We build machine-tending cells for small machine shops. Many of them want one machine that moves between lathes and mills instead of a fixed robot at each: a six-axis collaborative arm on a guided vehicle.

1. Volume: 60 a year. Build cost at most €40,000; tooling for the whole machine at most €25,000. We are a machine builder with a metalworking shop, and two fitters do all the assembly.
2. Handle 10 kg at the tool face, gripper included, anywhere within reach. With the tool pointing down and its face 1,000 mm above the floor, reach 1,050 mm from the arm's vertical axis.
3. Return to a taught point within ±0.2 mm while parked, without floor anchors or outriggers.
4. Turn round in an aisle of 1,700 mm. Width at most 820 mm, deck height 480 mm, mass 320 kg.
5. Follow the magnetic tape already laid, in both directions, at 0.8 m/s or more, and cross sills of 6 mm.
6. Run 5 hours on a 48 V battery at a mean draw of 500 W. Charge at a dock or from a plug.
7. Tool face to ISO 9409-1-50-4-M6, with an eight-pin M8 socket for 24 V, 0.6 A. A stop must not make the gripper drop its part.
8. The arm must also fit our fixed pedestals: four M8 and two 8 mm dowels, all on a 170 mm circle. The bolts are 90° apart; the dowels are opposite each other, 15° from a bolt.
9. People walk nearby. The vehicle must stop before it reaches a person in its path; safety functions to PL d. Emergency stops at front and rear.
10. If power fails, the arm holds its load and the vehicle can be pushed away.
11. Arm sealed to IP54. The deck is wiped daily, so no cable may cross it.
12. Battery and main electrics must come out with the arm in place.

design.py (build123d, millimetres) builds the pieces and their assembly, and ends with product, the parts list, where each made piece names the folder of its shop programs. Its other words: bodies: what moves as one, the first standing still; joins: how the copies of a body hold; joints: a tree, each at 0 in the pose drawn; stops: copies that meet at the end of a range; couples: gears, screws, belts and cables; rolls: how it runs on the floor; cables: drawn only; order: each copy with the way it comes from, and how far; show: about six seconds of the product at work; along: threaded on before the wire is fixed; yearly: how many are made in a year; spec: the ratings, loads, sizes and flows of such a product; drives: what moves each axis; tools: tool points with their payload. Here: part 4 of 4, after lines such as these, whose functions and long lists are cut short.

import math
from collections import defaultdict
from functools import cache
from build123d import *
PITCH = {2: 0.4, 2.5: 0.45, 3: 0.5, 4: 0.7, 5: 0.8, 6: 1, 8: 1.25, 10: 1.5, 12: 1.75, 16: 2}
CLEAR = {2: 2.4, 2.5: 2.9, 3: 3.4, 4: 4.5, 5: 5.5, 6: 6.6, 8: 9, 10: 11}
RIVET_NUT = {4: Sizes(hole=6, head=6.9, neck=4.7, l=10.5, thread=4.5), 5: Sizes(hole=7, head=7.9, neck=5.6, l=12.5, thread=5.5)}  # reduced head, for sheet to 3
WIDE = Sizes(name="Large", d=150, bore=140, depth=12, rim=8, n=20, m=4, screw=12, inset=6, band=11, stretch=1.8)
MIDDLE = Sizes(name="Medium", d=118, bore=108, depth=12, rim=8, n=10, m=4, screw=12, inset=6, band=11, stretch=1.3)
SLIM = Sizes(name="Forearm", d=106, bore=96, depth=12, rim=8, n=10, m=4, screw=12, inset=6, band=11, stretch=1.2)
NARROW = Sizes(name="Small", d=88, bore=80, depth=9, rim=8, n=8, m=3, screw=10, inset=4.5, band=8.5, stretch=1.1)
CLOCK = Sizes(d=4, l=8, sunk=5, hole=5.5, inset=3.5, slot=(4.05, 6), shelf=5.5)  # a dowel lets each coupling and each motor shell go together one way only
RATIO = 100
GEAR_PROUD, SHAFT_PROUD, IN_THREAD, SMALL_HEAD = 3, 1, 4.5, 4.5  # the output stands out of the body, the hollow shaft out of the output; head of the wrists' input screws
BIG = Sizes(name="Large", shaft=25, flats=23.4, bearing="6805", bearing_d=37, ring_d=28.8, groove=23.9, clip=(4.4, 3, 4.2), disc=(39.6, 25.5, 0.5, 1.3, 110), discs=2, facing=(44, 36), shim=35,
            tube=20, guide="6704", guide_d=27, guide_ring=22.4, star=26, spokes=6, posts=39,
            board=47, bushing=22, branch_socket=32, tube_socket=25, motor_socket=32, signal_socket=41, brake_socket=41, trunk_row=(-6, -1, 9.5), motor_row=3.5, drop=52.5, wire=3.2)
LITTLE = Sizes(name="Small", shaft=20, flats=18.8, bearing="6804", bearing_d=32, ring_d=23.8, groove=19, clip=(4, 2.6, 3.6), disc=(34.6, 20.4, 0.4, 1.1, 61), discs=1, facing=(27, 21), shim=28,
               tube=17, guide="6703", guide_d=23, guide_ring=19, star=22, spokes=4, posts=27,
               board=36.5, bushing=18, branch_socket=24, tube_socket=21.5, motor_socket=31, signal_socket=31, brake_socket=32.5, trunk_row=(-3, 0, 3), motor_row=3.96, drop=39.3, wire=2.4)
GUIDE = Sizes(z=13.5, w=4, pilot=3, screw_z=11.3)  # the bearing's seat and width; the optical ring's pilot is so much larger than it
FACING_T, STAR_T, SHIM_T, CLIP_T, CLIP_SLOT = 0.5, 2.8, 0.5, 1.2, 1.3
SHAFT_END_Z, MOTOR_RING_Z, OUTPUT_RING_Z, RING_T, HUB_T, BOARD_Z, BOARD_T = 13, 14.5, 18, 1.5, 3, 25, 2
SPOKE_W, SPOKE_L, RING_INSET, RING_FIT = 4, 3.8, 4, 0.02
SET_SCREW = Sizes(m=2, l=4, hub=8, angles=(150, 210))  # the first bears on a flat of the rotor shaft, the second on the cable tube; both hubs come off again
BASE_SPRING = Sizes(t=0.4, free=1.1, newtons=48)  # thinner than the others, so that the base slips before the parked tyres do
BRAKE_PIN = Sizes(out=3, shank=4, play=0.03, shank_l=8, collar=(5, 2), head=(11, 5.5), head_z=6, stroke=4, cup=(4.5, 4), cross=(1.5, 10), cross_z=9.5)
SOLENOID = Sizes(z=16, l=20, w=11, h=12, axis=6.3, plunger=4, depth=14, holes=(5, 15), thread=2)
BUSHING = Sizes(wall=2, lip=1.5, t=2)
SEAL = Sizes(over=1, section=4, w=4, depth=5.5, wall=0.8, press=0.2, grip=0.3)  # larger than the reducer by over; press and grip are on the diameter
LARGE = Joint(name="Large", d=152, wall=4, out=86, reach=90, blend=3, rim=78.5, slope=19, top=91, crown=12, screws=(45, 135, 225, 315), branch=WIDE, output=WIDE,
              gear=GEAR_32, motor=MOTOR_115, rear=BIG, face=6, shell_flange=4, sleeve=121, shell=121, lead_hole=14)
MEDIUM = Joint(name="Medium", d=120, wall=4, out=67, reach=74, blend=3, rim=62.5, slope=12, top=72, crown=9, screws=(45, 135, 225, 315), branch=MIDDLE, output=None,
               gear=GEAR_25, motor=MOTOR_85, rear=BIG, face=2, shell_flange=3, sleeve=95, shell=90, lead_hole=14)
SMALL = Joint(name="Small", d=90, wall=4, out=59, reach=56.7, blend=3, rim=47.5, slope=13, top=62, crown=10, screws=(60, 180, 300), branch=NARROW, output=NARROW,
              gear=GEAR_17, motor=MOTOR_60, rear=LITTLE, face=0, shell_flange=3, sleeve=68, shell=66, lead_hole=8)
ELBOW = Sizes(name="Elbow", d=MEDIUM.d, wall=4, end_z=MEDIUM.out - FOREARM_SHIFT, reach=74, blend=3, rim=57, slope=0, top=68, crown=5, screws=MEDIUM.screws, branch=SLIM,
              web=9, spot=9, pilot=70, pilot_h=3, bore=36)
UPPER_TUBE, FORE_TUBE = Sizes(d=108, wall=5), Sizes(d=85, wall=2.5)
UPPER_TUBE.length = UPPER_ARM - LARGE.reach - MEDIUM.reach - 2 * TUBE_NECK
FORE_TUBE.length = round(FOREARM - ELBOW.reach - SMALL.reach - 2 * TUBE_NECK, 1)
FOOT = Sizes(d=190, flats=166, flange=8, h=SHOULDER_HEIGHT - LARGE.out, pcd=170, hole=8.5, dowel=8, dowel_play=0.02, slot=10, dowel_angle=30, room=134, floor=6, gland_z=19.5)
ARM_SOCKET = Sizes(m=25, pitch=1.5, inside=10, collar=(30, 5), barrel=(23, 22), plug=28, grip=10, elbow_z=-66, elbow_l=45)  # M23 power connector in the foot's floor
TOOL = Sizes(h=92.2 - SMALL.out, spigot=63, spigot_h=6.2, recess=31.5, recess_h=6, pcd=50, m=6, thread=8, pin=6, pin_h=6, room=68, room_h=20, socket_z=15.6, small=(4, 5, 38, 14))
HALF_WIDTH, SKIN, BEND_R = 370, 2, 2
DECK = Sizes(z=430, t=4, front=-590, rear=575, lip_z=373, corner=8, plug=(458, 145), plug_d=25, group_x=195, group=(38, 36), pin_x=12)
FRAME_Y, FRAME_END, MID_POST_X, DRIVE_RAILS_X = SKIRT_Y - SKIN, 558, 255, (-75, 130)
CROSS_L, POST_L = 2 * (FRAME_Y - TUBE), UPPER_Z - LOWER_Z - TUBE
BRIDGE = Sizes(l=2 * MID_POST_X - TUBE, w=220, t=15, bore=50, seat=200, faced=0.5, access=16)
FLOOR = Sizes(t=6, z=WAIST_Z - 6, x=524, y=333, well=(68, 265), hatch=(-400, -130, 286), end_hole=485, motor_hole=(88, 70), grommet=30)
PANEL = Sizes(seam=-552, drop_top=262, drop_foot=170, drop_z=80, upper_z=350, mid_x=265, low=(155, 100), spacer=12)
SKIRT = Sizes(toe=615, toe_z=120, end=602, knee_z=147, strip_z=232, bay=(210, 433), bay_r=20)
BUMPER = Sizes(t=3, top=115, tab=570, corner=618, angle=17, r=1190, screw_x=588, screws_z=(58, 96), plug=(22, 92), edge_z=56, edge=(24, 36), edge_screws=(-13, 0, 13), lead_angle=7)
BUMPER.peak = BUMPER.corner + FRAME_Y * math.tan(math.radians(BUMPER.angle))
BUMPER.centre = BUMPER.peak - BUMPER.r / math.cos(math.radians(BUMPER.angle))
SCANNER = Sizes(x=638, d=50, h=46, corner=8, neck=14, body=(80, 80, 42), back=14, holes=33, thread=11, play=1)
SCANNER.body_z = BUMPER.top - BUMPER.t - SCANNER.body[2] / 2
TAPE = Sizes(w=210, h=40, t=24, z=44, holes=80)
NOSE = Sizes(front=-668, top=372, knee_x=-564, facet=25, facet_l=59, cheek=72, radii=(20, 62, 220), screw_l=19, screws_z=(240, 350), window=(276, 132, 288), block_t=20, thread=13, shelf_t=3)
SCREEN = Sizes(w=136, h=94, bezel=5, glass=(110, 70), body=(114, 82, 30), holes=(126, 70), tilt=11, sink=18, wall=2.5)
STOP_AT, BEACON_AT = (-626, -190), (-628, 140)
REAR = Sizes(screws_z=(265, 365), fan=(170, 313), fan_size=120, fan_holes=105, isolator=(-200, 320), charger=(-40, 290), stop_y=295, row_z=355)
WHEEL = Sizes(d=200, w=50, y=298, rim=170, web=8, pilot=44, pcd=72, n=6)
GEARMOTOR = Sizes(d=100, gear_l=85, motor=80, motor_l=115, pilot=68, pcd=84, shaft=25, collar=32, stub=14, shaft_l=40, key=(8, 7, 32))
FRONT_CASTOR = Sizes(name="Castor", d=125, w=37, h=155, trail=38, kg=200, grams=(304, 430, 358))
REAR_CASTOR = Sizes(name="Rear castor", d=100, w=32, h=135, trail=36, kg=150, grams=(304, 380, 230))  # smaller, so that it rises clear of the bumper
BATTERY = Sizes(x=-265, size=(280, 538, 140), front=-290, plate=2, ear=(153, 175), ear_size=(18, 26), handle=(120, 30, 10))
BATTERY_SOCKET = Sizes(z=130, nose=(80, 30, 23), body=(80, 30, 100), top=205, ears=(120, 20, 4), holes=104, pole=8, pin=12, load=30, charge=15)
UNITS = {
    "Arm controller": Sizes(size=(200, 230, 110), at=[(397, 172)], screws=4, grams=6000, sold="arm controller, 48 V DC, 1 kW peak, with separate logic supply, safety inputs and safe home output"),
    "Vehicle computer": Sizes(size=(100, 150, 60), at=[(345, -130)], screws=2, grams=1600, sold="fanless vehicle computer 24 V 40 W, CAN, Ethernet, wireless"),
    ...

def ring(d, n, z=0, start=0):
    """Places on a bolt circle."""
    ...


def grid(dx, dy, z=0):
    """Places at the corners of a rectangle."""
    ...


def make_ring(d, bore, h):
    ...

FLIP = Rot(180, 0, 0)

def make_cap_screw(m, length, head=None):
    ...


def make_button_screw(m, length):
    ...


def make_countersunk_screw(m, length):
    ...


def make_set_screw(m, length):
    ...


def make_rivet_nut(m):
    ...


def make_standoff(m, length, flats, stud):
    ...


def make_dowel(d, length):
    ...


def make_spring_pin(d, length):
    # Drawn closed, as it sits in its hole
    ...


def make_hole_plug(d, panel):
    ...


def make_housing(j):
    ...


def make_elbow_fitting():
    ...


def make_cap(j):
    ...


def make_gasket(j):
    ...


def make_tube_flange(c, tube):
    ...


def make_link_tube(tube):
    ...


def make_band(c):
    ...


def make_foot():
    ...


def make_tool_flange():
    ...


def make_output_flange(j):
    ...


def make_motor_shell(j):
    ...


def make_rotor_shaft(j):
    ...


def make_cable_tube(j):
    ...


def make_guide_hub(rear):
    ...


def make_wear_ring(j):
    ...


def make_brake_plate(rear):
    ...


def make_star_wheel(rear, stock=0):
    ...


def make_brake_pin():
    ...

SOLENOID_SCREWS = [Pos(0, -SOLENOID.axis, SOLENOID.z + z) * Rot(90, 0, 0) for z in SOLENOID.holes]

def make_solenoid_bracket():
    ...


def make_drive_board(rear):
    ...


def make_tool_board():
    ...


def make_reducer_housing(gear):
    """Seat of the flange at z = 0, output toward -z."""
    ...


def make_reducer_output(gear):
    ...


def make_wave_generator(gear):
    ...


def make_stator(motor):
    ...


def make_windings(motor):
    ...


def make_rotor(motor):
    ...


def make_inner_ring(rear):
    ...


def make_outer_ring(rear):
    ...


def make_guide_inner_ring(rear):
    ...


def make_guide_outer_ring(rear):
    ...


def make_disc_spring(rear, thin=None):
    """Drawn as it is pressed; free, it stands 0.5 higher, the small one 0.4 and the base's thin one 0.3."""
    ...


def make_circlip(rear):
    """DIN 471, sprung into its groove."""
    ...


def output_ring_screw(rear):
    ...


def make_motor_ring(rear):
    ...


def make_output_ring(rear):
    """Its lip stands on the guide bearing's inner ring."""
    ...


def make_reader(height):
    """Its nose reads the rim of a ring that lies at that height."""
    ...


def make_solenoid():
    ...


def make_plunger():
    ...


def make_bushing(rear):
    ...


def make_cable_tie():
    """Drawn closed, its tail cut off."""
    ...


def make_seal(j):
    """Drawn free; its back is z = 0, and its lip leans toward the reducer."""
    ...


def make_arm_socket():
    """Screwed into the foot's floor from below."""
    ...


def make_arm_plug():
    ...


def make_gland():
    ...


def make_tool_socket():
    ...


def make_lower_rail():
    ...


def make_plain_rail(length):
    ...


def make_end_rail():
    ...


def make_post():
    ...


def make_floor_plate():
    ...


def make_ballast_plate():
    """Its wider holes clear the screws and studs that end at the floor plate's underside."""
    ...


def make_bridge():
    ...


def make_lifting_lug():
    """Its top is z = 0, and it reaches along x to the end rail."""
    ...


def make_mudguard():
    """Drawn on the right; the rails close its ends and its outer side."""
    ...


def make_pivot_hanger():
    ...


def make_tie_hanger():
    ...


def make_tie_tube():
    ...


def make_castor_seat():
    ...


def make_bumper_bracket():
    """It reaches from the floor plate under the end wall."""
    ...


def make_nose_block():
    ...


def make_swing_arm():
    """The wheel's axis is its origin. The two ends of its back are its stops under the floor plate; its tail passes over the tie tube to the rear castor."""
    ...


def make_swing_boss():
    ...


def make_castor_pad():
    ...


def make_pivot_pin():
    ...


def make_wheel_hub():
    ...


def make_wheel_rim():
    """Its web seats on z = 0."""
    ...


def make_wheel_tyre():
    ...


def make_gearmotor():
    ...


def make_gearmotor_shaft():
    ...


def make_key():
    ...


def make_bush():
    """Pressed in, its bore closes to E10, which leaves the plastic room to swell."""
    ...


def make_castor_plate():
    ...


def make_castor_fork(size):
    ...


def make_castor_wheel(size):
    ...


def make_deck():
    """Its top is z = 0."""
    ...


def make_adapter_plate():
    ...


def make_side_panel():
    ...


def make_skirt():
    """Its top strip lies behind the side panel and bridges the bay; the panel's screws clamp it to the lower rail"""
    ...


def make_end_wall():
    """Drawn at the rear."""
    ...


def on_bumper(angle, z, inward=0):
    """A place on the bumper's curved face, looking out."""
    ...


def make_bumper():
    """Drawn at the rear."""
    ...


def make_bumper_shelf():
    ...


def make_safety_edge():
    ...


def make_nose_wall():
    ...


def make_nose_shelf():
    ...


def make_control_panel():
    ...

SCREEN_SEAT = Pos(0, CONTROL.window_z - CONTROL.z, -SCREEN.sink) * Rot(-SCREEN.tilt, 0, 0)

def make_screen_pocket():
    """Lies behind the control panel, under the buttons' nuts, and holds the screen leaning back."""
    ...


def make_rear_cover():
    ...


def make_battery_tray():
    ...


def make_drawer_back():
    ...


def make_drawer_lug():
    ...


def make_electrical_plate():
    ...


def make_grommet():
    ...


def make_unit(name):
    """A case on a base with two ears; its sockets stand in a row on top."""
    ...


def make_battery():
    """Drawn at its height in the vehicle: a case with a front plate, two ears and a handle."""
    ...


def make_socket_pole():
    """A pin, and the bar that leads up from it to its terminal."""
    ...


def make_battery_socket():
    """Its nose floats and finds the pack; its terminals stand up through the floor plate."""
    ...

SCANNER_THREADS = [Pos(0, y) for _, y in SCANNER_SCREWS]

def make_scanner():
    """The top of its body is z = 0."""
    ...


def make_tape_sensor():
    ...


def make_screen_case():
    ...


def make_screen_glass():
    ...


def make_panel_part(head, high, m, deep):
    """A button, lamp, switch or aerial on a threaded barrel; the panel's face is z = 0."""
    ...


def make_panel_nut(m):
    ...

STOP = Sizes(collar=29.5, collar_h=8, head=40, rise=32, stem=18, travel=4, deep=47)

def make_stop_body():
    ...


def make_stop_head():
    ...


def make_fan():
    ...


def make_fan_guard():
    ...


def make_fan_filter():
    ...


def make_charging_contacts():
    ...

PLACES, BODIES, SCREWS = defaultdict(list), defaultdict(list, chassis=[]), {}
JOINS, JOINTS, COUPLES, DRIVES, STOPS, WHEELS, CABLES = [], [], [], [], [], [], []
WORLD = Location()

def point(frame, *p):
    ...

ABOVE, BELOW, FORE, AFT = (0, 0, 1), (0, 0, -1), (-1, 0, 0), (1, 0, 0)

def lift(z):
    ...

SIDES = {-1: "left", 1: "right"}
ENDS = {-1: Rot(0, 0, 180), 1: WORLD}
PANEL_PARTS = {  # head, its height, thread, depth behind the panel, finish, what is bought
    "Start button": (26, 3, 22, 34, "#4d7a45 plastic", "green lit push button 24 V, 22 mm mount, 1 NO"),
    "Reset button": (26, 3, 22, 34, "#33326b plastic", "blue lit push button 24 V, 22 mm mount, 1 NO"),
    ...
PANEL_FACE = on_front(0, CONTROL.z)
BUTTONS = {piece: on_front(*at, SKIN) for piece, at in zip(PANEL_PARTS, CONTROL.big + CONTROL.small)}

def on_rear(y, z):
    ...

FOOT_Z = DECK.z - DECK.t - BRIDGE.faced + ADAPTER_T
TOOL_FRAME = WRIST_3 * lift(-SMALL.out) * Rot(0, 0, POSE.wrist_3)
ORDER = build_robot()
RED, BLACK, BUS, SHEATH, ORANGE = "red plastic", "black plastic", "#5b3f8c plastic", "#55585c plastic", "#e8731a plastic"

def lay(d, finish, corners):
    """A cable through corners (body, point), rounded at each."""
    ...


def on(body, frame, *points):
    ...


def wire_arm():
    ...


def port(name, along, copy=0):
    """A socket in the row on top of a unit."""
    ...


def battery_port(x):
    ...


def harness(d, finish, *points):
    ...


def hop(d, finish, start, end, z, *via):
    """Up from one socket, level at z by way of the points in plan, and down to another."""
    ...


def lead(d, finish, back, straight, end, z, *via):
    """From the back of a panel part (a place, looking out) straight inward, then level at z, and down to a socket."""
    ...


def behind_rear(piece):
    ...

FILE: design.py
def wire_vehicle():
    isolator = on_rear(*REAR.isolator) * lift(-PANEL_PARTS["Isolator"][3])
    level, load, charge = REAR.isolator[1], BATTERY_SOCKET.load, BATTERY_SOCKET.charge
    hop(8, RED, battery_port(-load), port("Main fuse", -10), 350, (BATTERY.x - load, -270))
    lead(8, RED, isolator * Pos(4.5, 0), 235, port("Main fuse", 10), level)
    lead(8, RED, isolator * Pos(-4.5, 0), 45, port("Contactor", 14, 1), level)
    hop(8, RED, port("Contactor", -2, 1), port("Contactor", -4), 330)
    hop(8, RED, port("Contactor", -15), port("Busbar block", 20), 345, (240, -200), (240, 180))
    hop(8, BLACK, battery_port(load), port("Busbar block", -31), 356)
    hop(3, RED, port("Contactor", 14), port("Precharge relay", 10), 314)
    hop(3, RED, port("Precharge relay", -10), port("Busbar block", 27), 322, (170, 200))
    hop(3, "yellow plastic", port("Safety controller", 26), port("Precharge relay", 0), 360)
    hop(10, SHEATH, port("Busbar block", -21), port("Brake chopper", -30), 310, (150, 135))
    lead(6, BLACK, on_rear(REAR.charger[0] + 8, REAR.charger[1]), 32, battery_port(charge), 362, (300, -20), (120, 60))
    lead(6, RED, on_rear(REAR.charger[0] - 8, REAR.charger[1]), 32, port("Contactor", 14, 2), 334, (300, -36))
    hop(6, RED, port("Contactor", -14, 2), battery_port(-charge), 348)
    hop(3, SHEATH, port("Vehicle computer", 14), port("Contactor", 0, 2), 326)
    lead(3, SHEATH, on_rear(*REAR.charger), 44, port("Contactor", 6, 2), 338)
    socket = behind_rear("Charging socket")
    lead(6, RED, socket * Pos(3.5, 0), 240, port("Contactor", -6, 2), REAR.row_z)
    lead(6, BLACK, socket * Pos(-3.5, 0), 270, battery_port(charge + 7), REAR.row_z)
    plug = [ARM_SOCKET.elbow_l, 0, FOOT_Z + ARM_SOCKET.elbow_z]
    harness(10, SHEATH, plug, (150, *plug[1:]), (*port("Arm controller", -60)[:2], plug[2]), port("Arm controller", -60))
    hop(6, SHEATH, port("Converter", 10), port("Backup supply", 20), 360)
    hop(4, SHEATH, port("Backup supply", -8), port("Brake relay", -12), 300)
    hop(4, RED, port("Contactor", 18, 1), port("Control fuses", 12), 308, (398, -236), (200, -225))
    hop(3, RED, port("Control fuses", 0), port("Converter", -38), 292, (200, -212))
    hop(3, RED, port("Control fuses", -12), port("Arm controller", -74), 380)
    hop(3, BLACK, port("Busbar block", 33), port("Converter", -30), 335, (225, 150), (225, -230))
    hop(10, SHEATH, port("Busbar block", 11), port("Arm controller", -88), 368)
    for k, s in enumerate(SIDES):
        hop(10, SHEATH, port("Busbar block", 1 - 10 * k), port("Wheel drive", s * 34, k), 302 - 12 * k, (120, s * 239))
        hop(3, SHEATH, port("Converter", -6 + 6 * k), port("Wheel drive", s * 22, k), 284 - 5 * k, (420, -205 + 6 * k), (260, -175 + 6 * k))
        hop(3, SHEATH, port("Brake relay", 6 + 6 * k), port("Wheel drive", -s * 18, k), 280 + 6 * k)
        x, y, z, swing = FLOOR.motor_hole[0], s * FLOOR.motor_hole[1], WHEEL.d / 2, f"{SIDES[s]} swing arm"
        drive = port("Wheel drive", -s * 30, k)
        lay(8, ORANGE, on(swing, WORLD, (GEARMOTOR.motor / 2 + 14, y, z), (x + 26, y, z)) + on("chassis", WORLD, (x + 26, y, 150), (x, y, 178), (x, y, 285), (*drive[:2], 285), drive))
        hop(4, SHEATH, port("Safety controller", -36 + 6 * k), port("Wheel drive", s * 14, k), 340, (270, -100 + 12 * k), (100, s * 219))
    hop(4, BUS, port("Vehicle computer", -42), port("Wheel drive", 0), 312, (150, -130))
    hop(4, BUS, port("Wheel drive", 10), port("Wheel drive", 0, 1), 268, (45, -170), (45, 170))
    hop(4, BUS, port("Vehicle computer", -34), battery_port(0), 332, (100, -40))
    hop(5, "green plastic", port("Vehicle computer", -24), port("Arm controller", -40), 348)
    hop(4, "yellow plastic", port("Safety controller", -20), port("Arm controller", 40), 346, (462, 0))
    for k in (0, 1):
        hop(3, "yellow plastic", port("Safety controller", -12 + 6 * k), port("Contactor", 6, k), 344 + 4 * k)
    hop(4, SHEATH, port("Converter", -15), port("Vehicle computer", 38), 298)
    hop(4, SHEATH, port("Converter", 34), port("Safety controller", 34), 338)
    lead(3, BLACK, behind_rear("Aerial"), 30, port("Vehicle computer", 24), REAR.row_z)
    lead(6, "yellow plastic", behind_rear("Pendant socket"), 70, port("Signal terminal", 28, 1), REAR.row_z)
    for k, s in enumerate(SIDES):
        lead(4.5, "yellow plastic", on_rear(s * REAR.stop_y, REAR.row_z) * lift(-STOP.deep), 30, port("Signal terminal", 10 * k, 1), (303, REAR.row_z)[k], *[(407, -280), (407, -40)][:2 - 2 * k])
    for k, (x, y) in enumerate(((-430, 120), (400, -30))):  # each terminal has one trunk to the safety controller and one to the computer
        hop(6, "yellow plastic", port("Safety controller", 6 + 12 * k), port("Signal terminal", 44, k), 376 - 10 * k, *[(380, -75), (x, -75)][:2 - 2 * k])
        hop(6, SHEATH, port("Vehicle computer", -10 + 14 * k), port("Signal terminal", 36, k), 369 - 60 * k, *[(290, -90), (x - 12, -90)][:2 - 2 * k])
    for k, (e, turned) in enumerate(ENDS.items()):  # scanner, edge and tape sensor come up through the grommet
        hole, edge = FLOOR.end_hole, on_bumper(BUMPER.lead_angle, BUMPER.edge_z)
        ways = [[(SCANNER.x - SCANNER.back - SCANNER.body[0] / 2, 0, SCANNER.body_z), (hole + 6, 0, SCANNER.body_z)],
                [point(edge, 0, 0, 0), point(edge, 0, 0, -130), (hole - 3, 5, BUMPER.edge_z)],
                [(SKIRT.end - SKIN - TAPE.t, -5, TAPE.z), (hole - 3, -5, TAPE.z)]]
        for n, under in enumerate(ways):
            end, z = port("Signal terminal", 8 - 8 * n - 20 * k, k), 275 + 6 * n
            harness(4.5, SHEATH, *(point(turned, *p) for p in (*under, (*under[-1][:2], z))), *[(440, -22 + 5 * n, z), (end[0] + 20, -22 + 5 * n, z)][:2 * k], (*end[:2], z), end)
    for k, finish in ((-1, RED), (1, BLACK)):  # pairs of single wires
        lead(1.8, finish, on_rear(*REAR.fan) * Pos(0, k, -SKIN - 25), 20, port("Signal terminal", 20 + k, 1), REAR.fan[1] + k, (513 - k, 25), (425 + k, 25))
        for n, (piece, at) in enumerate(BUTTONS.items()):
            z = at.position.Z + k
            end = port("Brake relay", k - 3) if piece == "Brake release button" else port("Signal terminal", -44 + 6 * n + k)
            lead(1.8, finish, at * Pos(0, k, -PANEL_PARTS[piece][3]), 70, end, z if z > 270 else 296 + k)
        deep = PANEL_PARTS["Beacon"][3]
        lead(1.8, finish, Pos(*BEACON_AT, NOSE.top - deep) * Pos(k, 0), 42 - k, port("Signal terminal", 24 + k), NOSE.top - deep - 42 + k)
    lead(4.5, SHEATH, PANEL_FACE * SCREEN_SEAT * lift(-SCREEN.body[2]), 60, port("Signal terminal", -18), 325)
    lead(4.5, "yellow plastic", Pos(*STOP_AT, NOSE.top - STOP.deep), 35, port("Signal terminal", 16), NOSE.top - STOP.deep - 35, (-449, -190))


wire_arm()
wire_vehicle()

if __name__ == "__main__":
    assembly = Compound(children=[
        *[at * make_floor_plate() for at in PLACES["Floor plate"]],  # Floor plate
        *[at * make_lower_rail() for at in PLACES["Lower rail"]],  # Lower rail
        *[at * make_end_rail() for at in PLACES["End rail"]],  # End rail
        *[at * make_plain_rail(CROSS_L) for at in PLACES["Cross rail"]],  # Cross rail
        *[at * make_post() for at in PLACES["Post"]],  # Post
        *[at * make_plain_rail(2 * FRAME_END) for at in PLACES["Upper rail"]],  # Upper rail
        *[at * make_plain_rail(BRIDGE.l) for at in PLACES["Bridge rail"]],  # Bridge rail
        *[at * make_bridge() for at in PLACES["Bridge"]],  # Bridge
        *[at * make_lifting_lug() for at in PLACES["Lifting lug"]],  # Lifting lug
        *[at * make_mudguard() for at in PLACES["Mudguard"]],  # Mudguard
        *[at * make_pivot_hanger() for at in PLACES["Pivot hanger"]],  # Pivot hanger
        *[at * make_nose_block() for at in PLACES["Nose block"]],  # Nose block
        *[at * make_tie_tube() for at in PLACES["Tie tube"]],  # Tie tube
        *[at * make_tie_hanger() for at in PLACES["Tie hanger"]],  # Tie hanger
        *[at * make_castor_seat() for at in PLACES["Castor seat"]],  # Castor seat
        *[at * make_bumper_bracket() for at in PLACES["Bumper bracket"]],  # Bumper bracket
        *[at * make_rivet_nut(4) for at in PLACES["Rivet nut M4"]],  # Rivet nut M4
        *[at * make_rivet_nut(5) for at in PLACES["Rivet nut M5"]],  # Rivet nut M5
        *[at * make_swing_arm() for at in PLACES["Swing arm"]],  # Swing arm
        *[at * make_swing_boss() for at in PLACES["Swing boss"]],  # Swing boss
        *[at * make_castor_pad() for at in PLACES["Castor pad"]],  # Castor pad
        *[at * make_bush() for at in PLACES["Pivot bush"]],  # Pivot bush
        *[at * make_gearmotor() for at in PLACES["Gearmotor"]],  # Gearmotor
        *[at * make_gearmotor_shaft() for at in PLACES["Gearmotor shaft"]],  # Gearmotor shaft
        *[at * make_cap_screw(6, 20) for at in PLACES["Cap screw M6x20"]],  # Cap screw M6x20
        *[at * make_key() for at in PLACES["Key"]],  # Key
        *[at * make_wheel_hub() for at in PLACES["Wheel hub"]],  # Wheel hub
        *[at * make_ring(36, 9, 3) for at in PLACES["Hub washer"]],  # Hub washer
        *[at * make_cap_screw(8, 20) for at in PLACES["Cap screw M8x20"]],  # Cap screw M8x20
        *[at * make_wheel_rim() for at in PLACES["Wheel rim"]],  # Wheel rim
        *[at * make_wheel_tyre() for at in PLACES["Wheel tyre"]],  # Wheel tyre
        *[at * make_cap_screw(8, 16) for at in PLACES["Cap screw M8x16"]],  # Cap screw M8x16
        *[at * make_pivot_pin() for at in PLACES["Pivot pin"]],  # Pivot pin
        *[at * make_countersunk_screw(6, 20) for at in PLACES["Countersunk screw M6x20"]],  # Countersunk screw M6x20
        *[at * make_ballast_plate() for at in PLACES["Ballast plate"]],  # Ballast plate
        *[at * make_cap_screw(6, 70) for at in PLACES["Cap screw M6x70"]],  # Cap screw M6x70
        *[at * make_grommet() for at in PLACES["Grommet"]],  # Grommet
        *[at * make_battery_tray() for at in PLACES["Battery tray"]],  # Battery tray
        *[at * make_drawer_back() for at in PLACES["Drawer back"]],  # Drawer back
        *[at * make_drawer_lug() for at in PLACES["Drawer lug"]],  # Drawer lug
        *[at * make_battery_socket() for at in PLACES["Battery socket"]],  # Battery socket
        *[at * make_socket_pole() for at in PLACES["Battery socket pole"]],  # Battery socket pole
        *[at * make_battery() for at in PLACES["Battery"]],  # Battery
        *[at * make_cap_screw(6, 12) for at in PLACES["Cap screw M6x12"]],  # Cap screw M6x12
        *[at * make_cap_screw(6, 10) for at in PLACES["Cap screw M6x10"]],  # Cap screw M6x10
        *[at * make_unit("Wheel drive") for at in PLACES["Wheel drive"]],  # Wheel drive
        *[at * make_cap_screw(4, 8) for at in PLACES["Cap screw M4x8"]],  # Cap screw M4x8
        *[at * make_unit("Main fuse") for at in PLACES["Main fuse"]],  # Main fuse
        *[at * make_unit("Control fuses") for at in PLACES["Control fuses"]],  # Control fuses
        *[at * make_unit("Busbar block") for at in PLACES["Busbar block"]],  # Busbar block
        *[at * make_unit("Brake chopper") for at in PLACES["Brake chopper"]],  # Brake chopper
        *[at * make_unit("Precharge relay") for at in PLACES["Precharge relay"]],  # Precharge relay
        *[at * make_unit("Backup supply") for at in PLACES["Backup supply"]],  # Backup supply
        *[at * make_unit("Brake relay") for at in PLACES["Brake relay"]],  # Brake relay
        *[at * make_unit("Signal terminal") for at in PLACES["Signal terminal"]],  # Signal terminal
        *[at * make_standoff(4, 10, 7, 8) for at in PLACES["Plate standoff"]],  # Plate standoff
        *[at * make_electrical_plate() for at in PLACES["Electrical plate"]],  # Electrical plate
        *[at * make_unit("Arm controller") for at in PLACES["Arm controller"]],  # Arm controller
        *[at * make_cap_screw(4, 12) for at in PLACES["Cap screw M4x12"]],  # Cap screw M4x12
        *[at * make_unit("Vehicle computer") for at in PLACES["Vehicle computer"]],  # Vehicle computer
        *[at * make_unit("Safety controller") for at in PLACES["Safety controller"]],  # Safety controller
        *[at * make_unit("Converter") for at in PLACES["Converter"]],  # Converter
        *[at * make_unit("Contactor") for at in PLACES["Contactor"]],  # Contactor
        *[at * make_castor_plate() for at in PLACES["Castor plate"]],  # Castor plate
        *[at * make_castor_fork(FRONT_CASTOR) for at in PLACES["Castor fork"]],  # Castor fork
        *[at * make_castor_wheel(FRONT_CASTOR) for at in PLACES["Castor wheel"]],  # Castor wheel
        *[at * make_castor_plate() for at in PLACES["Rear castor plate"]],  # Rear castor plate
        *[at * make_castor_fork(REAR_CASTOR) for at in PLACES["Rear castor fork"]],  # Rear castor fork
        *[at * make_castor_wheel(REAR_CASTOR) for at in PLACES["Rear castor wheel"]],  # Rear castor wheel
        *[at * make_cap_screw(8, 12) for at in PLACES["Cap screw M8x12"]],  # Cap screw M8x12
        *[at * make_end_wall() for at in PLACES["End wall"]],  # End wall
        *[at * make_tape_sensor() for at in PLACES["Tape sensor"]],  # Tape sensor
        *[at * make_button_screw(4, 8) for at in PLACES["Button screw M4x8"]],  # Button screw M4x8
        *[at * make_button_screw(5, 16) for at in PLACES["Button screw M5x16"]],  # Button screw M5x16
        *[at * make_skirt() for at in PLACES["Skirt"]],  # Skirt
        *[at * make_bumper() for at in PLACES["Bumper"]],  # Bumper
        *[at * make_bumper_shelf() for at in PLACES["Bumper shelf"]],  # Bumper shelf
        *[at * make_safety_edge() for at in PLACES["Safety edge"]],  # Safety edge
        *[at * make_button_screw(5, 10) for at in PLACES["Button screw M5x10"]],  # Button screw M5x10
        *[at * make_hole_plug(BUMPER.plug[0], BUMPER.t) for at in PLACES["Bumper plug"]],  # Bumper plug
        *[at * make_scanner() for at in PLACES["Scanner"]],  # Scanner
        *[at * make_countersunk_screw(4, 12) for at in PLACES["Countersunk screw M4x12"]],  # Countersunk screw M4x12
        *[at * make_nose_wall() for at in PLACES["Nose wall"]],  # Nose wall
        *[at * make_nose_shelf() for at in PLACES["Nose shelf"]],  # Nose shelf
        *[at * make_stop_body() for at in PLACES["Stop button body"]],  # Stop button body
        *[at * make_stop_head() for at in PLACES["Stop button head"]],  # Stop button head
        *[at * make_panel_nut(22) for at in PLACES["Panel nut M22"]],  # Panel nut M22
        *[at * make_panel_part(*PANEL_PARTS["Beacon"][:4]) for at in PLACES["Beacon"]],  # Beacon
        *[at * make_screen_pocket() for at in PLACES["Screen pocket"]],  # Screen pocket
        *[at * make_screen_case() for at in PLACES["Screen"]],  # Screen
        *[at * make_screen_glass() for at in PLACES["Screen glass"]],  # Screen glass
        *[at * make_cap_screw(3, 6) for at in PLACES["Cap screw M3x6"]],  # Cap screw M3x6
        *[at * make_control_panel() for at in PLACES["Control panel"]],  # Control panel
        *[at * make_panel_part(*PANEL_PARTS["Start button"][:4]) for at in PLACES["Start button"]],  # Start button
        *[at * make_panel_part(*PANEL_PARTS["Reset button"][:4]) for at in PLACES["Reset button"]],  # Reset button
        *[at * make_panel_part(*PANEL_PARTS["Brake release button"][:4]) for at in PLACES["Brake release button"]],  # Brake release button
        *[at * make_panel_nut(16) for at in PLACES["Panel nut M16"]],  # Panel nut M16
        *[at * make_panel_part(*PANEL_PARTS["Status lamp"][:4]) for at in PLACES["Status lamp"]],  # Status lamp
        *[at * make_button_screw(4, 12) for at in PLACES["Button screw M4x12"]],  # Button screw M4x12
        *[at * make_button_screw(10, 12) for at in PLACES["Black button screw M10x12"]],  # Black button screw M10x12
        *[at * make_rear_cover() for at in PLACES["Rear cover"]],  # Rear cover
        *[at * make_fan() for at in PLACES["Fan"]],  # Fan
        *[at * make_fan_filter() for at in PLACES["Fan filter"]],  # Fan filter
        *[at * make_button_screw(4, 20) for at in PLACES["Button screw M4x20"]],  # Button screw M4x20
        *[at * make_fan_guard() for at in PLACES["Fan guard"]],  # Fan guard
        *[at * make_panel_part(*PANEL_PARTS["Isolator"][:4]) for at in PLACES["Isolator"]],  # Isolator
        *[at * make_panel_part(*PANEL_PARTS["Aerial"][:4]) for at in PLACES["Aerial"]],  # Aerial
        *[at * make_panel_part(*PANEL_PARTS["Charging socket"][:4]) for at in PLACES["Charging socket"]],  # Charging socket
        *[at * make_panel_part(*PANEL_PARTS["Pendant socket"][:4]) for at in PLACES["Pendant socket"]],  # Pendant socket
        *[at * make_charging_contacts() for at in PLACES["Charging contacts"]],  # Charging contacts
        *[at * make_button_screw(4, 10) for at in PLACES["Button screw M4x10"]],  # Button screw M4x10
        *[at * make_deck() for at in PLACES["Deck"]],  # Deck
        *[at * make_countersunk_screw(5, 12) for at in PLACES["Countersunk screw M5x12"]],  # Countersunk screw M5x12
        *[at * make_hole_plug(DECK.plug_d, DECK.t) for at in PLACES["Deck plug"]],  # Deck plug
        *[at * make_side_panel() for at in PLACES["Side panel"]],  # Side panel
        *[at * make_ring(PANEL.spacer, CLEAR[4], SKIN) for at in PLACES["Panel spacer"]],  # Panel spacer
        *[at * make_button_screw(4, 16) for at in PLACES["Button screw M4x16"]],  # Button screw M4x16
        *[at * make_dowel(FOOT.dowel, 24) for at in PLACES["Dowel"]],  # Dowel
        *[at * make_adapter_plate() for at in PLACES["Adapter plate"]],  # Adapter plate
        *[at * make_foot() for at in PLACES["Foot"]],  # Foot
        *[at * make_arm_socket() for at in PLACES["Arm socket"]],  # Arm socket
        *[at * make_arm_plug() for at in PLACES["Arm plug"]],  # Arm plug
        *[at * make_cap_screw(8, 30) for at in PLACES["Cap screw M8x30"]],  # Cap screw M8x30
        *[at * make_gland() for at in PLACES["Foot gland"]],  # Foot gland
        *[at * make_motor_shell(LARGE) for at in PLACES["Large motor shell"]],  # Large motor shell
        *[at * make_stator(LARGE.motor) for at in PLACES["Large stator"]],  # Large stator
        *[at * make_windings(LARGE.motor) for at in PLACES["Large windings"]],  # Large windings
        *[at * make_reducer_housing(LARGE.gear) for at in PLACES["Large reducer housing"]],  # Large reducer housing
        *[at * make_reducer_output(LARGE.gear) for at in PLACES["Large reducer output"]],  # Large reducer output
        *[at * make_wave_generator(LARGE.gear) for at in PLACES["Large wave generator"]],  # Large wave generator
        *[at * make_rotor_shaft(LARGE) for at in PLACES["Large rotor shaft"]],  # Large rotor shaft
        *[at * make_rotor(LARGE.motor) for at in PLACES["Large rotor"]],  # Large rotor
        *[at * make_outer_ring(BIG) for at in PLACES["Large bearing outer ring"]],  # Large bearing outer ring
        *[at * make_inner_ring(BIG) for at in PLACES["Large bearing inner ring"]],  # Large bearing inner ring
        *[at * make_output_flange(LARGE) for at in PLACES["Large output flange"]],  # Large output flange
        *[at * make_cable_tube(LARGE) for at in PLACES["Large cable tube"]],  # Large cable tube
        *[at * make_wear_ring(LARGE) for at in PLACES["Large wear ring"]],  # Large wear ring
        *[at * make_seal(LARGE) for at in PLACES["Large seal"]],  # Large seal
        *[at * make_housing(LARGE) for at in PLACES["Large housing"]],  # Large housing
        *[at * make_dowel(CLOCK.d, CLOCK.l) for at in PLACES["Clocking dowel"]],  # Clocking dowel
        *[at * make_cap_screw(5, 25) for at in PLACES["Cap screw M5x25"]],  # Cap screw M5x25
        *[at * make_cap_screw(5, 16) for at in PLACES["Cap screw M5x16"]],  # Cap screw M5x16
        *[at * make_brake_plate(BIG) for at in PLACES["Large brake plate"]],  # Large brake plate
        *[at * make_ring(*BIG.facing, FACING_T) for at in PLACES["Large brake facing"]],  # Large brake facing
        *[at * make_star_wheel(BIG) for at in PLACES["Large star wheel"]],  # Large star wheel
        *[at * make_disc_spring(BIG, BASE_SPRING.t) for at in PLACES["Base disc spring"]],  # Base disc spring
        *[at * make_disc_spring(BIG) for at in PLACES["Large disc spring"]],  # Large disc spring
        *[at * make_ring(BIG.shim, BIG.shaft + 0.1, SHIM_T) for at in PLACES["Large shim"]],  # Large shim
        *[at * make_circlip(BIG) for at in PLACES["Large circlip"]],  # Large circlip
        *[at * make_motor_ring(BIG) for at in PLACES["Large motor encoder ring"]],  # Large motor encoder ring
        *[at * make_guide_hub(BIG) for at in PLACES["Large guide hub"]],  # Large guide hub
        *[at * make_guide_outer_ring(BIG) for at in PLACES["Large guide outer ring"]],  # Large guide outer ring
        *[at * make_guide_inner_ring(BIG) for at in PLACES["Large guide inner ring"]],  # Large guide inner ring
        *[at * make_output_ring(BIG) for at in PLACES["Large output encoder ring"]],  # Large output encoder ring
        *[at * make_set_screw(SET_SCREW.m, SET_SCREW.l) for at in PLACES["Set screw M2x4"]],  # Set screw M2x4
        *[at * make_solenoid_bracket() for at in PLACES["Solenoid bracket"]],  # Solenoid bracket
        *[at * make_solenoid() for at in PLACES["Brake solenoid"]],  # Brake solenoid
        *[at * make_plunger() for at in PLACES["Brake plunger"]],  # Brake plunger
        *[at * make_cap_screw(2, 3) for at in PLACES["Cap screw M2x3"]],  # Cap screw M2x3
        *[at * make_brake_pin() for at in PLACES["Brake pin"]],  # Brake pin
        *[at * make_spring_pin(*BRAKE_PIN.cross) for at in PLACES["Cross pin"]],  # Cross pin
        *[at * make_cap_screw(2.5, 5) for at in PLACES["Cap screw M2.5x5"]],  # Cap screw M2.5x5
        *[at * make_reader(MOTOR_RING_Z) for at in PLACES["Motor encoder reader"]],  # Motor encoder reader
        *[at * make_cap_screw(2.5, 8) for at in PLACES["Cap screw M2.5x8"]],  # Cap screw M2.5x8
        *[at * make_reader(OUTPUT_RING_Z) for at in PLACES["Output encoder reader"]],  # Output encoder reader
        *[at * make_standoff(3, BOARD_Z, 5.5, 6) for at in PLACES["Board standoff"]],  # Board standoff
        *[at * make_drive_board(BIG) for at in PLACES["Large drive board"]],  # Large drive board
        *[at * make_bushing(BIG) for at in PLACES["Large board bushing"]],  # Large board bushing
        *[at * make_cable_tie() for at in PLACES["Cable tie"]],  # Cable tie
        *[at * make_motor_shell(MEDIUM) for at in PLACES["Medium motor shell"]],  # Medium motor shell
        *[at * make_stator(MEDIUM.motor) for at in PLACES["Medium stator"]],  # Medium stator
        *[at * make_windings(MEDIUM.motor) for at in PLACES["Medium windings"]],  # Medium windings
        *[at * make_reducer_housing(MEDIUM.gear) for at in PLACES["Medium reducer housing"]],  # Medium reducer housing
        *[at * make_reducer_output(MEDIUM.gear) for at in PLACES["Medium reducer output"]],  # Medium reducer output
        *[at * make_wave_generator(MEDIUM.gear) for at in PLACES["Medium wave generator"]],  # Medium wave generator
        *[at * make_rotor_shaft(MEDIUM) for at in PLACES["Medium rotor shaft"]],  # Medium rotor shaft
        *[at * make_rotor(MEDIUM.motor) for at in PLACES["Medium rotor"]],  # Medium rotor
        *[at * make_cap_screw(3, 20) for at in PLACES["Cap screw M3x20"]],  # Cap screw M3x20
        *[at * make_output_flange(MEDIUM) for at in PLACES["Medium output flange"]],  # Medium output flange
        *[at * make_cable_tube(MEDIUM) for at in PLACES["Medium cable tube"]],  # Medium cable tube
        *[at * make_wear_ring(MEDIUM) for at in PLACES["Medium wear ring"]],  # Medium wear ring
        *[at * make_seal(MEDIUM) for at in PLACES["Medium seal"]],  # Medium seal
        *[at * make_housing(MEDIUM) for at in PLACES["Medium housing"]],  # Medium housing
        *[at * make_cap_screw(4, 20) for at in PLACES["Cap screw M4x20"]],  # Cap screw M4x20
        *[at * make_cap_screw(4, 16) for at in PLACES["Cap screw M4x16"]],  # Cap screw M4x16
        *[at * make_motor_shell(SMALL) for at in PLACES["Small motor shell"]],  # Small motor shell
        *[at * make_stator(SMALL.motor) for at in PLACES["Small stator"]],  # Small stator
        *[at * make_windings(SMALL.motor) for at in PLACES["Small windings"]],  # Small windings
        *[at * make_reducer_housing(SMALL.gear) for at in PLACES["Small reducer housing"]],  # Small reducer housing
        *[at * make_reducer_output(SMALL.gear) for at in PLACES["Small reducer output"]],  # Small reducer output
        *[at * make_wave_generator(SMALL.gear) for at in PLACES["Small wave generator"]],  # Small wave generator
        *[at * make_rotor_shaft(SMALL) for at in PLACES["Small rotor shaft"]],  # Small rotor shaft
        *[at * make_rotor(SMALL.motor) for at in PLACES["Small rotor"]],  # Small rotor
        *[at * make_cap_screw(3, 12, SMALL_HEAD) for at in PLACES["Small-head screw M3x12"]],  # Small-head screw M3x12
        *[at * make_outer_ring(LITTLE) for at in PLACES["Small bearing outer ring"]],  # Small bearing outer ring
        *[at * make_inner_ring(LITTLE) for at in PLACES["Small bearing inner ring"]],  # Small bearing inner ring
        *[at * make_output_flange(SMALL) for at in PLACES["Small output flange"]],  # Small output flange
        *[at * make_cable_tube(SMALL) for at in PLACES["Small cable tube"]],  # Small cable tube
        *[at * make_wear_ring(SMALL) for at in PLACES["Small wear ring"]],  # Small wear ring
        *[at * make_seal(SMALL) for at in PLACES["Small seal"]],  # Small seal
        *[at * make_housing(SMALL) for at in PLACES["Small housing"]],  # Small housing
        *[at * make_cap_screw(3, 16) for at in PLACES["Cap screw M3x16"]],  # Cap screw M3x16
        *[at * make_cap_screw(3, 10) for at in PLACES["Cap screw M3x10"]],  # Cap screw M3x10
        *[at * make_brake_plate(LITTLE) for at in PLACES["Small brake plate"]],  # Small brake plate
        *[at * make_ring(*LITTLE.facing, FACING_T) for at in PLACES["Small brake facing"]],  # Small brake facing
        *[at * make_star_wheel(LITTLE) for at in PLACES["Small star wheel"]],  # Small star wheel
        *[at * make_disc_spring(LITTLE) for at in PLACES["Small disc spring"]],  # Small disc spring
        *[at * make_ring(LITTLE.shim, LITTLE.shaft + 0.1, SHIM_T) for at in PLACES["Small shim"]],  # Small shim
        *[at * make_circlip(LITTLE) for at in PLACES["Small circlip"]],  # Small circlip
        *[at * make_motor_ring(LITTLE) for at in PLACES["Small motor encoder ring"]],  # Small motor encoder ring
        *[at * make_guide_hub(LITTLE) for at in PLACES["Small guide hub"]],  # Small guide hub
        *[at * make_guide_outer_ring(LITTLE) for at in PLACES["Small guide outer ring"]],  # Small guide outer ring
        *[at * make_guide_inner_ring(LITTLE) for at in PLACES["Small guide inner ring"]],  # Small guide inner ring
        *[at * make_output_ring(LITTLE) for at in PLACES["Small output encoder ring"]],  # Small output encoder ring
        *[at * make_drive_board(LITTLE) for at in PLACES["Small drive board"]],  # Small drive board
        *[at * make_bushing(LITTLE) for at in PLACES["Small board bushing"]],  # Small board bushing
        *[at * make_band(WIDE) for at in PLACES["Large grey band"]],  # Large grey band
        *[at * make_link_tube(UPPER_TUBE) for at in PLACES["Upper tube"]],  # Upper tube
        *[at * make_tube_flange(WIDE, UPPER_TUBE) for at in PLACES["Large tube flange"]],  # Large tube flange
        *[at * make_tube_flange(MIDDLE, UPPER_TUBE) for at in PLACES["Medium tube flange"]],  # Medium tube flange
        *[at * make_band(WIDE) for at in PLACES["Large black band"]],  # Large black band
        *[at * make_elbow_fitting() for at in PLACES["Elbow fitting"]],  # Elbow fitting
        *[at * make_band(MIDDLE) for at in PLACES["Medium black band"]],  # Medium black band
        *[at * make_link_tube(FORE_TUBE) for at in PLACES["Forearm tube"]],  # Forearm tube
        *[at * make_tube_flange(SLIM, FORE_TUBE) for at in PLACES["Forearm tube flange"]],  # Forearm tube flange
        *[at * make_tube_flange(NARROW, FORE_TUBE) for at in PLACES["Small tube flange"]],  # Small tube flange
        *[at * make_band(SLIM) for at in PLACES["Forearm black band"]],  # Forearm black band
        *[at * make_countersunk_screw(3, 10) for at in PLACES["Countersunk screw M3x10"]],  # Countersunk screw M3x10
        *[at * make_band(NARROW) for at in PLACES["Small black band"]],  # Small black band
        *[at * make_band(NARROW) for at in PLACES["Small grey band"]],  # Small grey band
        *[at * make_tool_flange() for at in PLACES["Tool flange"]],  # Tool flange
        *[at * make_tool_board() for at in PLACES["Tool board"]],  # Tool board
        *[at * make_band(NARROW) for at in PLACES["Tool band"]],  # Tool band
        *[at * make_tool_socket() for at in PLACES["Tool socket"]],  # Tool socket
        *[at * make_gasket(LARGE) for at in PLACES["Large gasket"]],  # Large gasket
        *[at * make_cap(LARGE) for at in PLACES["Large cap"]],  # Large cap
        *[at * make_button_screw(3, 8) for at in PLACES["Button screw M3x8"]],  # Button screw M3x8
        *[at * make_gasket(MEDIUM) for at in PLACES["Medium gasket"]],  # Medium gasket
        *[at * make_cap(MEDIUM) for at in PLACES["Medium cap"]],  # Medium cap
        *[at * make_gasket(SMALL) for at in PLACES["Small gasket"]],  # Small gasket
        *[at * make_cap(SMALL) for at in PLACES["Small cap"]],  # Small cap
        *[at * make_gasket(ELBOW) for at in PLACES["Elbow gasket"]],  # Elbow gasket
        *[at * make_cap(ELBOW) for at in PLACES["Elbow cap"]],  # Elbow cap
        *[at * make_band(WIDE) for at in PLACES["Foot band"]],  # Foot band
    ])

# ---------------------------------------------------------------- product
GREY, TEAL, WHITE, SKIRT_GREY, FRAME_GREY = "#97938e paint", "#6fd6c9 paint", "#f6f6f3 paint", "#c3c9bf paint", "#343736 paint"
ALU, STEEL, SHEET, STRONG_SHEET, CAST = "aluminium 6061-T6", "mild steel S235", "steel DC01", "structural steel S355", "aluminium A356"


def made(names, material, finish, **more):
    return {name: {"folder": name.lower().replace(" ", "_"), "material": material, "finish": finish, **more} for name in names}


def bought(name, material, finish, grams, threads=(), **more):
    return {"bought": name, "material": material, "finish": finish, "grams": grams, **({"threads": list(threads)} if threads else {}), **more}


def threads(places, m, depth, male=False, pitch=None):
    return [{"male": male, "d": m, "pitch": pitch or PITCH[m], "from": point(at, 0, 0, 0), "to": point(at, 0, 0, -depth)} for at in places]

def joint_pieces(j):
    g, m, size = j.gear, j.motor, j.name
    reducer = f"hollow-shaft strain wave gear size {g.size} with crossed roller output, {RATIO} to 1, {g.rated} N m rated, {g.peak} N m peak, bore {g.bore}"
    motor = f"frameless torque motor {m.d} x {m.stack}, bore {m.bore}, {m.torque} N m, wound for {m.rpm} rpm on 48 V, with thermistor"
    return {
        **made([f"{size} housing"], CAST, GREY),
        **made([f"{size} motor shell"], ALU, "aluminium"),
        **made([f"{size} output flange"], ALU, "grey anodised aluminium"),
        **made([f"{size} rotor shaft"], "aluminium 7075-T6", "aluminium"),
        **made([f"{size} cable tube"], "stainless steel 304", "stainless steel"),
        **made([f"{size} wear ring"], "PTFE", "#2a2a2a plastic"),
        f"{size} reducer housing": bought(reducer, "alloy steel", "grey steel", g.grams[0]),
        f"{size} reducer output": bought(reducer, "bearing steel", "bright steel", g.grams[1], threads([at * FLIP for at in ring(g.out_pcd, g.out_n, -g.rise)], g.out_m, 1.5 * g.out_m)),
        f"{size} wave generator": bought(reducer, "alloy steel", "bright steel", g.grams[2], threads(ring(g.in_pcd, 6, j.input_z - j.seat_z), g.in_m, IN_THREAD)),
        f"{size} stator": bought(motor, "laminated silicon steel", "steel", m.grams[0]),
        f"{size} windings": bought(motor, "copper, potted", "copper", m.grams[1]),
        f"{size} rotor": bought(motor, "steel ring with neodymium magnets", "nickel", m.grams[2]),
        f"{size} seal": bought(f"thin rotary lip seal without spring {j.collar_d} x {j.seal_d} x {SEAL.w}, greased", "rubber NBR", "black rubber", j.seal_d / 20),
    }


def rear_pieces(rear):
    size, (outer, bore, t, free, newtons), across = rear.name, rear.disc, 2 * (rear.star - RING_INSET)
    guide = f"thin-section ball bearing {rear.guide} ZZ, {rear.tube} x {rear.guide_d} x {GUIDE.w}, greased for life"
    return {
        **made([f"{size} brake plate"], "stainless steel 304", "stainless steel"),
        **made([f"{size} guide hub"], ALU, "aluminium"),
        **made([f"{size} star wheel"], "steel C45", "blackened steel"),
        **made([f"{size} drive board"], "FR4", "green"),
        f"{size} bearing outer ring": {"bought": f"BEARING {rear.bearing}"},
        f"{size} bearing inner ring": {"bought": f"BEARING {rear.bearing}"},
        f"{size} guide outer ring": bought(guide, "bearing steel", "bright steel", 3.5 if rear is BIG else 2.4),
        f"{size} guide inner ring": bought(guide, "bearing steel", "bright steel", 2.4 if rear is BIG else 1.6),
        f"{size} brake facing": bought("friction facing ring {} x {} x {}, dry friction 0.4".format(*rear.facing, FACING_T), "phenolic friction material", "#7a4a22 plastic", 0.5 if rear is BIG else 0.2),
        f"{size} disc spring": bought(f"disc spring for ball bearings {outer} x {bore} x {t}, free height {free}, {newtons} N", "spring steel", "blackened steel", 2.8 if rear is BIG else 1.9, flexible=True),
        f"{size} shim": bought(f"shim ring DIN 988 {rear.shaft} x {rear.shim} x {SHIM_T}", "spring steel", "bright steel", 1.8 if rear is BIG else 1.2),
        f"{size} circlip": bought(f"shaft circlip DIN 471 {rear.shaft} x {CLIP_T}, groove {rear.groove} x {CLIP_SLOT}", "spring steel", "blackened steel", 1.8 if rear is BIG else 1.3),
        f"{size} motor encoder ring": bought(f"optical encoder ring {across}, bore {rear.guide_d + GUIDE.pilot}, 4096 lines", ALU, "aluminium", across / 14),
        f"{size} output encoder ring": bought(f"magnetic encoder ring {across} on a set-screw hub, bore {rear.tube}, absolute 18 bit", STEEL, "black steel", across / 2.1,
                                              threads([output_ring_screw(rear)], SET_SCREW.m, SET_SCREW.l)),
        f"{size} board bushing": bought(f"cable grommet {rear.bushing - 2 * BUSHING.wall} bore, for a hole of {rear.bushing} in {BOARD_T} mm plate", "rubber EPDM", "black rubber", rear.bushing / 20),
    }


def castor_pieces(size):
    sold = f"bolt-on swivel castor, polyurethane wheel {size.d} x {size.w}, height {size.h}, holes 80 x 60, {size.kg} kg"
    return {
        f"{size.name} plate": bought(sold, "zinc steel", "zinc steel", size.grams[0]),
        f"{size.name} fork": bought(sold, "zinc steel", "zinc steel", size.grams[1]),
        f"{size.name} wheel": bought(sold, "polyurethane on nylon", "#b3262a plastic", size.grams[2]),
    }


SOLENOID_NAME = "pull solenoid 12 V 3 W, open frame 20 x 12 x 11, stroke 4, with return spring 0.8 N"
GEARMOTOR_NAME = "servo gearmotor 48 V 400 W 3000 rpm, planetary gearbox 30 to 1, with brake and encoder"
WHEEL_NAME = "polyurethane drive wheel 200 x 50, bolt-on steel rim, 400 kg"
DRAWER_SOCKET_NAME = "floating blind-mate drawer connector 58 V, two poles 100 A, two 40 A, four signal"
STOP_NAME, SCREEN_NAME = "emergency stop switch with tall mushroom 40, twist release, two channels 24 V 3 A, 22 mm mount", "touchscreen panel 5 inch, 24 V 5 W"
BANDS = {"Large grey band": (WIDE, "#97938e"), "Foot band": (WIDE, "#5f5c58"), "Large black band": (WIDE, "black"), "Medium black band": (MIDDLE, "black"), "Forearm black band": (SLIM, "black"),
         "Small black band": (NARROW, "black"), "Small grey band": (NARROW, "#97938e"), "Tool band": (NARROW, "#b5b2ac")}

PIECES = {
    **joint_pieces(LARGE), **joint_pieces(MEDIUM), **joint_pieces(SMALL), **rear_pieces(BIG), **rear_pieces(LITTLE),
    **made(["Elbow fitting"], CAST, GREY),
    **made([f"{j.name} cap" for j in (LARGE, MEDIUM, SMALL, ELBOW)], "PA12", TEAL),
    **made([f"{j.name} gasket" for j in (LARGE, MEDIUM, SMALL, ELBOW)], "foam", "#55585c rubber"),
    **made(["Upper tube", "Forearm tube", *(f"{c.name} tube flange" for c in (WIDE, MIDDLE, SLIM, NARROW)), "Foot", "Tool flange", "Adapter plate"], ALU, "aluminium"),
    **{name: {"folder": f"{c.name.lower()}_band", "material": "rubber EPDM", "finish": f"{colour} rubber"} for name, (c, colour) in BANDS.items()},
    **made(["Floor plate", "Lower rail", "Upper rail", "End rail", "Cross rail", "Post", "Bridge rail", "Bridge", "Pivot hanger", "Nose block", "Tie tube", "Tie hanger", "Castor seat",
            "Bumper bracket", "Swing arm", "Swing boss", "Castor pad", "Battery tray", "Drawer back", "Drawer lug", "Lifting lug", "Mudguard", "Ballast plate"], STEEL, FRAME_GREY),
    **made(["Brake pin"], "steel C45", "bright steel"),
    **made(["Solenoid bracket"], "galvanised steel DX51D", "zinc steel"),
    **made(["Tool board"], "FR4", "green"),
    **made(["Pivot pin"], "steel C45", WHITE),
    **made(["Wheel hub"], "alloy steel 42CrMo4", "blackened steel"),
    **made(["Deck"], STEEL, WHITE),
    **made(["Side panel", "Nose wall", "Nose shelf", "Control panel", "Rear cover"], SHEET, WHITE),
    **made(["Skirt"], STRONG_SHEET, SKIRT_GREY),
    **made(["End wall"], STRONG_SHEET, "#555c59 paint"),
    **made(["Bumper", "Bumper shelf"], SHEET, "#79817c paint"),
    **made(["Electrical plate"], "galvanised steel DX51D", "zinc steel"),
    **made(["Screen pocket"], "PA12", "#66748c paint"),
    **{name: {"bought": standard, "finish": "blackened steel" if name.startswith(("Black", "Cap", "Set")) else "zinc steel"} for name, standard in SCREWS.items()},
    **{f"Rivet nut M{m}": bought(f"blind rivet nut M{m}, reduced head, sheet 0.5-3, steel", "zinc steel", "zinc steel", 1.1 if m == 4 else 1.6, threads([lift(n.thread - n.l)], m, n.thread))
       for m, n in RIVET_NUT.items()},
    "Base disc spring": bought("disc spring to order {} x {} x {}, free height {}, {} N".format(*BIG.disc[:2], BASE_SPRING.t, BASE_SPRING.free, BASE_SPRING.newtons), "spring steel", "blackened steel", 2.2, flexible=True),
    "Brake solenoid": bought(SOLENOID_NAME, "zinc steel", "zinc steel", 12, threads(SOLENOID_SCREWS, 2, SOLENOID.thread)),
    "Brake plunger": bought(SOLENOID_NAME, "free-cutting steel", "nickel", 2),
    "Cross pin": bought("slotted spring pin ISO 8752 {} x {}".format(*BRAKE_PIN.cross), "spring steel", "blackened steel", 0.1),
    "Clocking dowel": {"bought": f"ISO2338 {CLOCK.d}x{CLOCK.l}"},
    "Small-head screw M3x12": bought(f"socket cap screw with small head {SMALL_HEAD}, M3 x 12, class 10.9", "alloy steel", "blackened steel", 0.9, threads([WORLD], 3, 12, True)),
    "Cable tie": bought("cable tie 2.5 x 100", "PA6", "white plastic", 0.2, flexible=True),
    "Arm socket": bought("circular panel socket M23 with tails, two poles 30 A, one of 8 A and bus, M25 mount", "brass", "nickel", 60,
                         threads([lift(ARM_SOCKET.inside)], ARM_SOCKET.m, ARM_SOCKET.inside, True, ARM_SOCKET.pitch) + threads([lift(ARM_SOCKET.grip - ARM_SOCKET.barrel[1])], ARM_SOCKET.barrel[0], ARM_SOCKET.grip, True, 1)),
    "Arm plug": bought("angled circular plug M23, two poles 30 A, one of 8 A and bus, with cord grip", "zinc", "nickel", 170, threads([lift(ARM_SOCKET.grip - ARM_SOCKET.barrel[1])], ARM_SOCKET.barrel[0], ARM_SOCKET.grip, False, 1)),
    "Motor encoder reader": bought("optical encoder reader 3.3 V, A B Z", "PBT-GF30", "black plastic", 3),
    "Output encoder reader": bought("magnetic encoder reader 3.3 V, absolute 18 bit, SSI", "PBT-GF30", "black plastic", 3),
    "Board standoff": bought("brass board pillar M3, 25 long, with a stud of 6", "brass", "brass", 5.6, threads([WORLD], 3, 6, True) + threads([lift(BOARD_Z)], 3, 6)),
    "Plate standoff": bought("brass pillar M4, 10 long, with a stud of 8", "brass", "brass", 3.6, threads([WORLD], 4, 8, True) + threads([lift(10)], 4, 8)),
    "Foot gland": bought("cable gland M12, blanked", "PA6", "#2c2c2c plastic", 9, threads([WORLD], 12, 8, True, 1.5)),
    "Tool socket": bought("circular panel socket M8, 8 pins, 24 V 0.6 A", "brass", "nickel", 6, threads([WORLD], 8, 10, True, 1)),
    "Dowel": {"bought": "ISO2338 8x24"},
    **castor_pieces(FRONT_CASTOR), **castor_pieces(REAR_CASTOR),
    "Gearmotor": bought(GEARMOTOR_NAME, "alloy steel", "#2c2e30 paint", 6400, threads(ring(GEARMOTOR.pcd, 4, 0, 45), 6, 12)),
    "Gearmotor shaft": bought(GEARMOTOR_NAME, "alloy steel", "bright steel", 380, threads([lift(GEARMOTOR.stub + GEARMOTOR.shaft_l)], 8, 20)),
    "Key": bought("parallel key DIN6885 A 8 x 7 x 32, steel C45", "steel C45", "bright steel", 13),
    "Grommet": bought(f"cable grommet 24 bore, for a hole of {FLOOR.grommet} in {FLOOR.t} mm plate", "rubber EPDM", "black rubber", 4),
    "Hub washer": bought("shaft end washer 9 x 36 x 3", "zinc steel", "zinc steel", 22),
    "Panel spacer": bought(f"spacer washer {CLEAR[4]} x {PANEL.spacer} x {SKIN}", "aluminium", "aluminium", 0.5),
    "Wheel rim": bought(WHEEL_NAME, "steel", "grey steel", 2500),
    "Wheel tyre": bought(WHEEL_NAME, "polyurethane", "#b3262a plastic", 520),
    "Pivot bush": bought("flanged plain bush 40 x 44 x 30, flange 52, plastic, bore E10 once pressed in", "filled pa6 with solid lubricant", "dark grey plastic", 13),
    "Battery": bought("slide-in lithium iron phosphate battery 48 V 60 Ah, 15 cells, with protection board, thermistor, and fused charging contacts that stay live after its low-voltage cut-off", "steel", "#23384f paint", 33000),
    "Battery socket": bought(DRAWER_SOCKET_NAME, "PA6-GF30", "#3a3d40 plastic", 200),
    "Battery socket pole": bought(DRAWER_SOCKET_NAME, "brass", "nickel", 48),
    **{name: bought(unit.sold, "aluminium", "#8a8f94 paint", unit.grams) if unit.grams > 500 else bought(unit.sold, "PA6-GF30", "#3a3d40 plastic", unit.grams) for name, unit in UNITS.items()},
    "Tape sensor": bought("magnetic tape guide sensor 24 V 1 W", "aluminium", "black paint", 260, threads([Pos(k * TAPE.holes, 0) for k in (-1, 1)], 4, 8)),
    "Scanner": bought("safety laser scanner type 3, PL d, 270 degrees, switchable protective fields to 3 m, 70 ms, 24 V 6 W", "aluminium", "#1e2020 paint", 650, threads(SCANNER_THREADS, 4, SCANNER.thread)),
    "Safety edge": bought("safety switching edge 24 x 36, 24 V, EPDM on an aluminium rail", "aluminium", "#565b58 rubber", 520, threads([on_bumper(a, BUMPER.edge_z) * FLIP for a in BUMPER.edge_screws], 5, 8.5)),
    "Bumper plug": bought("hole plug 22 mm, flat head 26", "PA6", "black plastic", 1.5, flexible=True),
    "Deck plug": bought("hole plug 25 mm, flat head 29", "PA6", "#3a3a3a plastic", 2, flexible=True),
    **{name: bought(sold, "PA6", finish, round(head * m * deep / 700), threads([WORLD], m, 13, True, 1)) for name, (head, _, m, deep, finish, sold) in PANEL_PARTS.items()},
    **{f"Panel nut M{m}": bought(f"panel nut M{m} x 1", "brass", "nickel", m / 4, threads([WORLD], m, 4, False, 1)) for m in (16, 22)},
    "Stop button body": bought(STOP_NAME, "PA6", "#f4cf1b plastic", 42, threads([WORLD], 22, 13, True, 1)),
    "Stop button head": bought(STOP_NAME, "PA6", "#e51a14 plastic", 14),
    "Screen": bought(SCREEN_NAME, "PC-ABS", "#20242e plastic", 280, threads([at * FLIP for at in grid(*SCREEN.holes)], 3, SCREEN.bezel - 0.8)),
    "Screen glass": bought(SCREEN_NAME, "glass", "#a9aaa6 plastic", 20),
    "Fan": bought("axial fan 120 x 120 x 25, 24 V 4 W, 135 m3/h", "PBT-GF30", "black plastic", 150, threads(grid(REAR.fan_holes, REAR.fan_holes), 4, 25)),
    "Fan filter": bought("filter frame 120 with felt mat, holes 105", "PP", "black plastic", 40),
    "Fan guard": bought("wire finger guard 120, holes 105", "zinc steel", "chrome", 30),
    "Charging contacts": bought("charging contact block, two poles 58 V 40 A and a pilot contact 24 V", "PA6-GF30", "copper", 260, threads([Pos(k * 50, 0) * FLIP for k in (-1, 1)], 4, 9)),
}

product = {
    "name": "Mobile manipulator: six-axis collaborative arm on a guided vehicle",
    "yearly": 60,
    "pieces": PIECES,
    "bodies": dict(BODIES),
    "joins": JOINS,
    "joints": JOINTS,
    "stops": STOPS,
    "couples": COUPLES,
    "drives": DRIVES,
    "tools": [{"on": "Tool flange-1", "at": point(TOOL_FRAME, 0, 0, -TOOL.h), "payload_kg": 10}],
    "rolls": {"along": list(FORE), "wheels": WHEELS},
    "cables": CABLES,
    "order": ORDER,
    "show": [
        {"move": {"roll": 500}, "seconds": 1.5},
        {"move": {"shoulder": 35, "elbow": -15, "wrist 1": -70, "wrist 2": -30}, "seconds": 1.2},
        {"move": {"shoulder": -15, "elbow": -5, "wrist 1": -110, "wrist 3": 180}, "seconds": 1},
        {"move": {"base": 90, "shoulder": -5, "elbow": 25, "wrist 1": -70, "wrist 3": 360}, "seconds": 1.3},
        {"move": {"base": 0, "shoulder": 0, "elbow": 0, "wrist 1": 0, "wrist 2": 0, "wrist 3": 0}, "seconds": 1.5},
    ],
    "spec": {"grams": 318000, "size": [1400, None, None], "volts": 48, "watts": 500, "run_hours": 5,
             "mates": [["Tool flange-1", f"PCD {TOOL.pcd}"], ["Foot-1", f"PCD {FOOT.pcd}"]]},
}
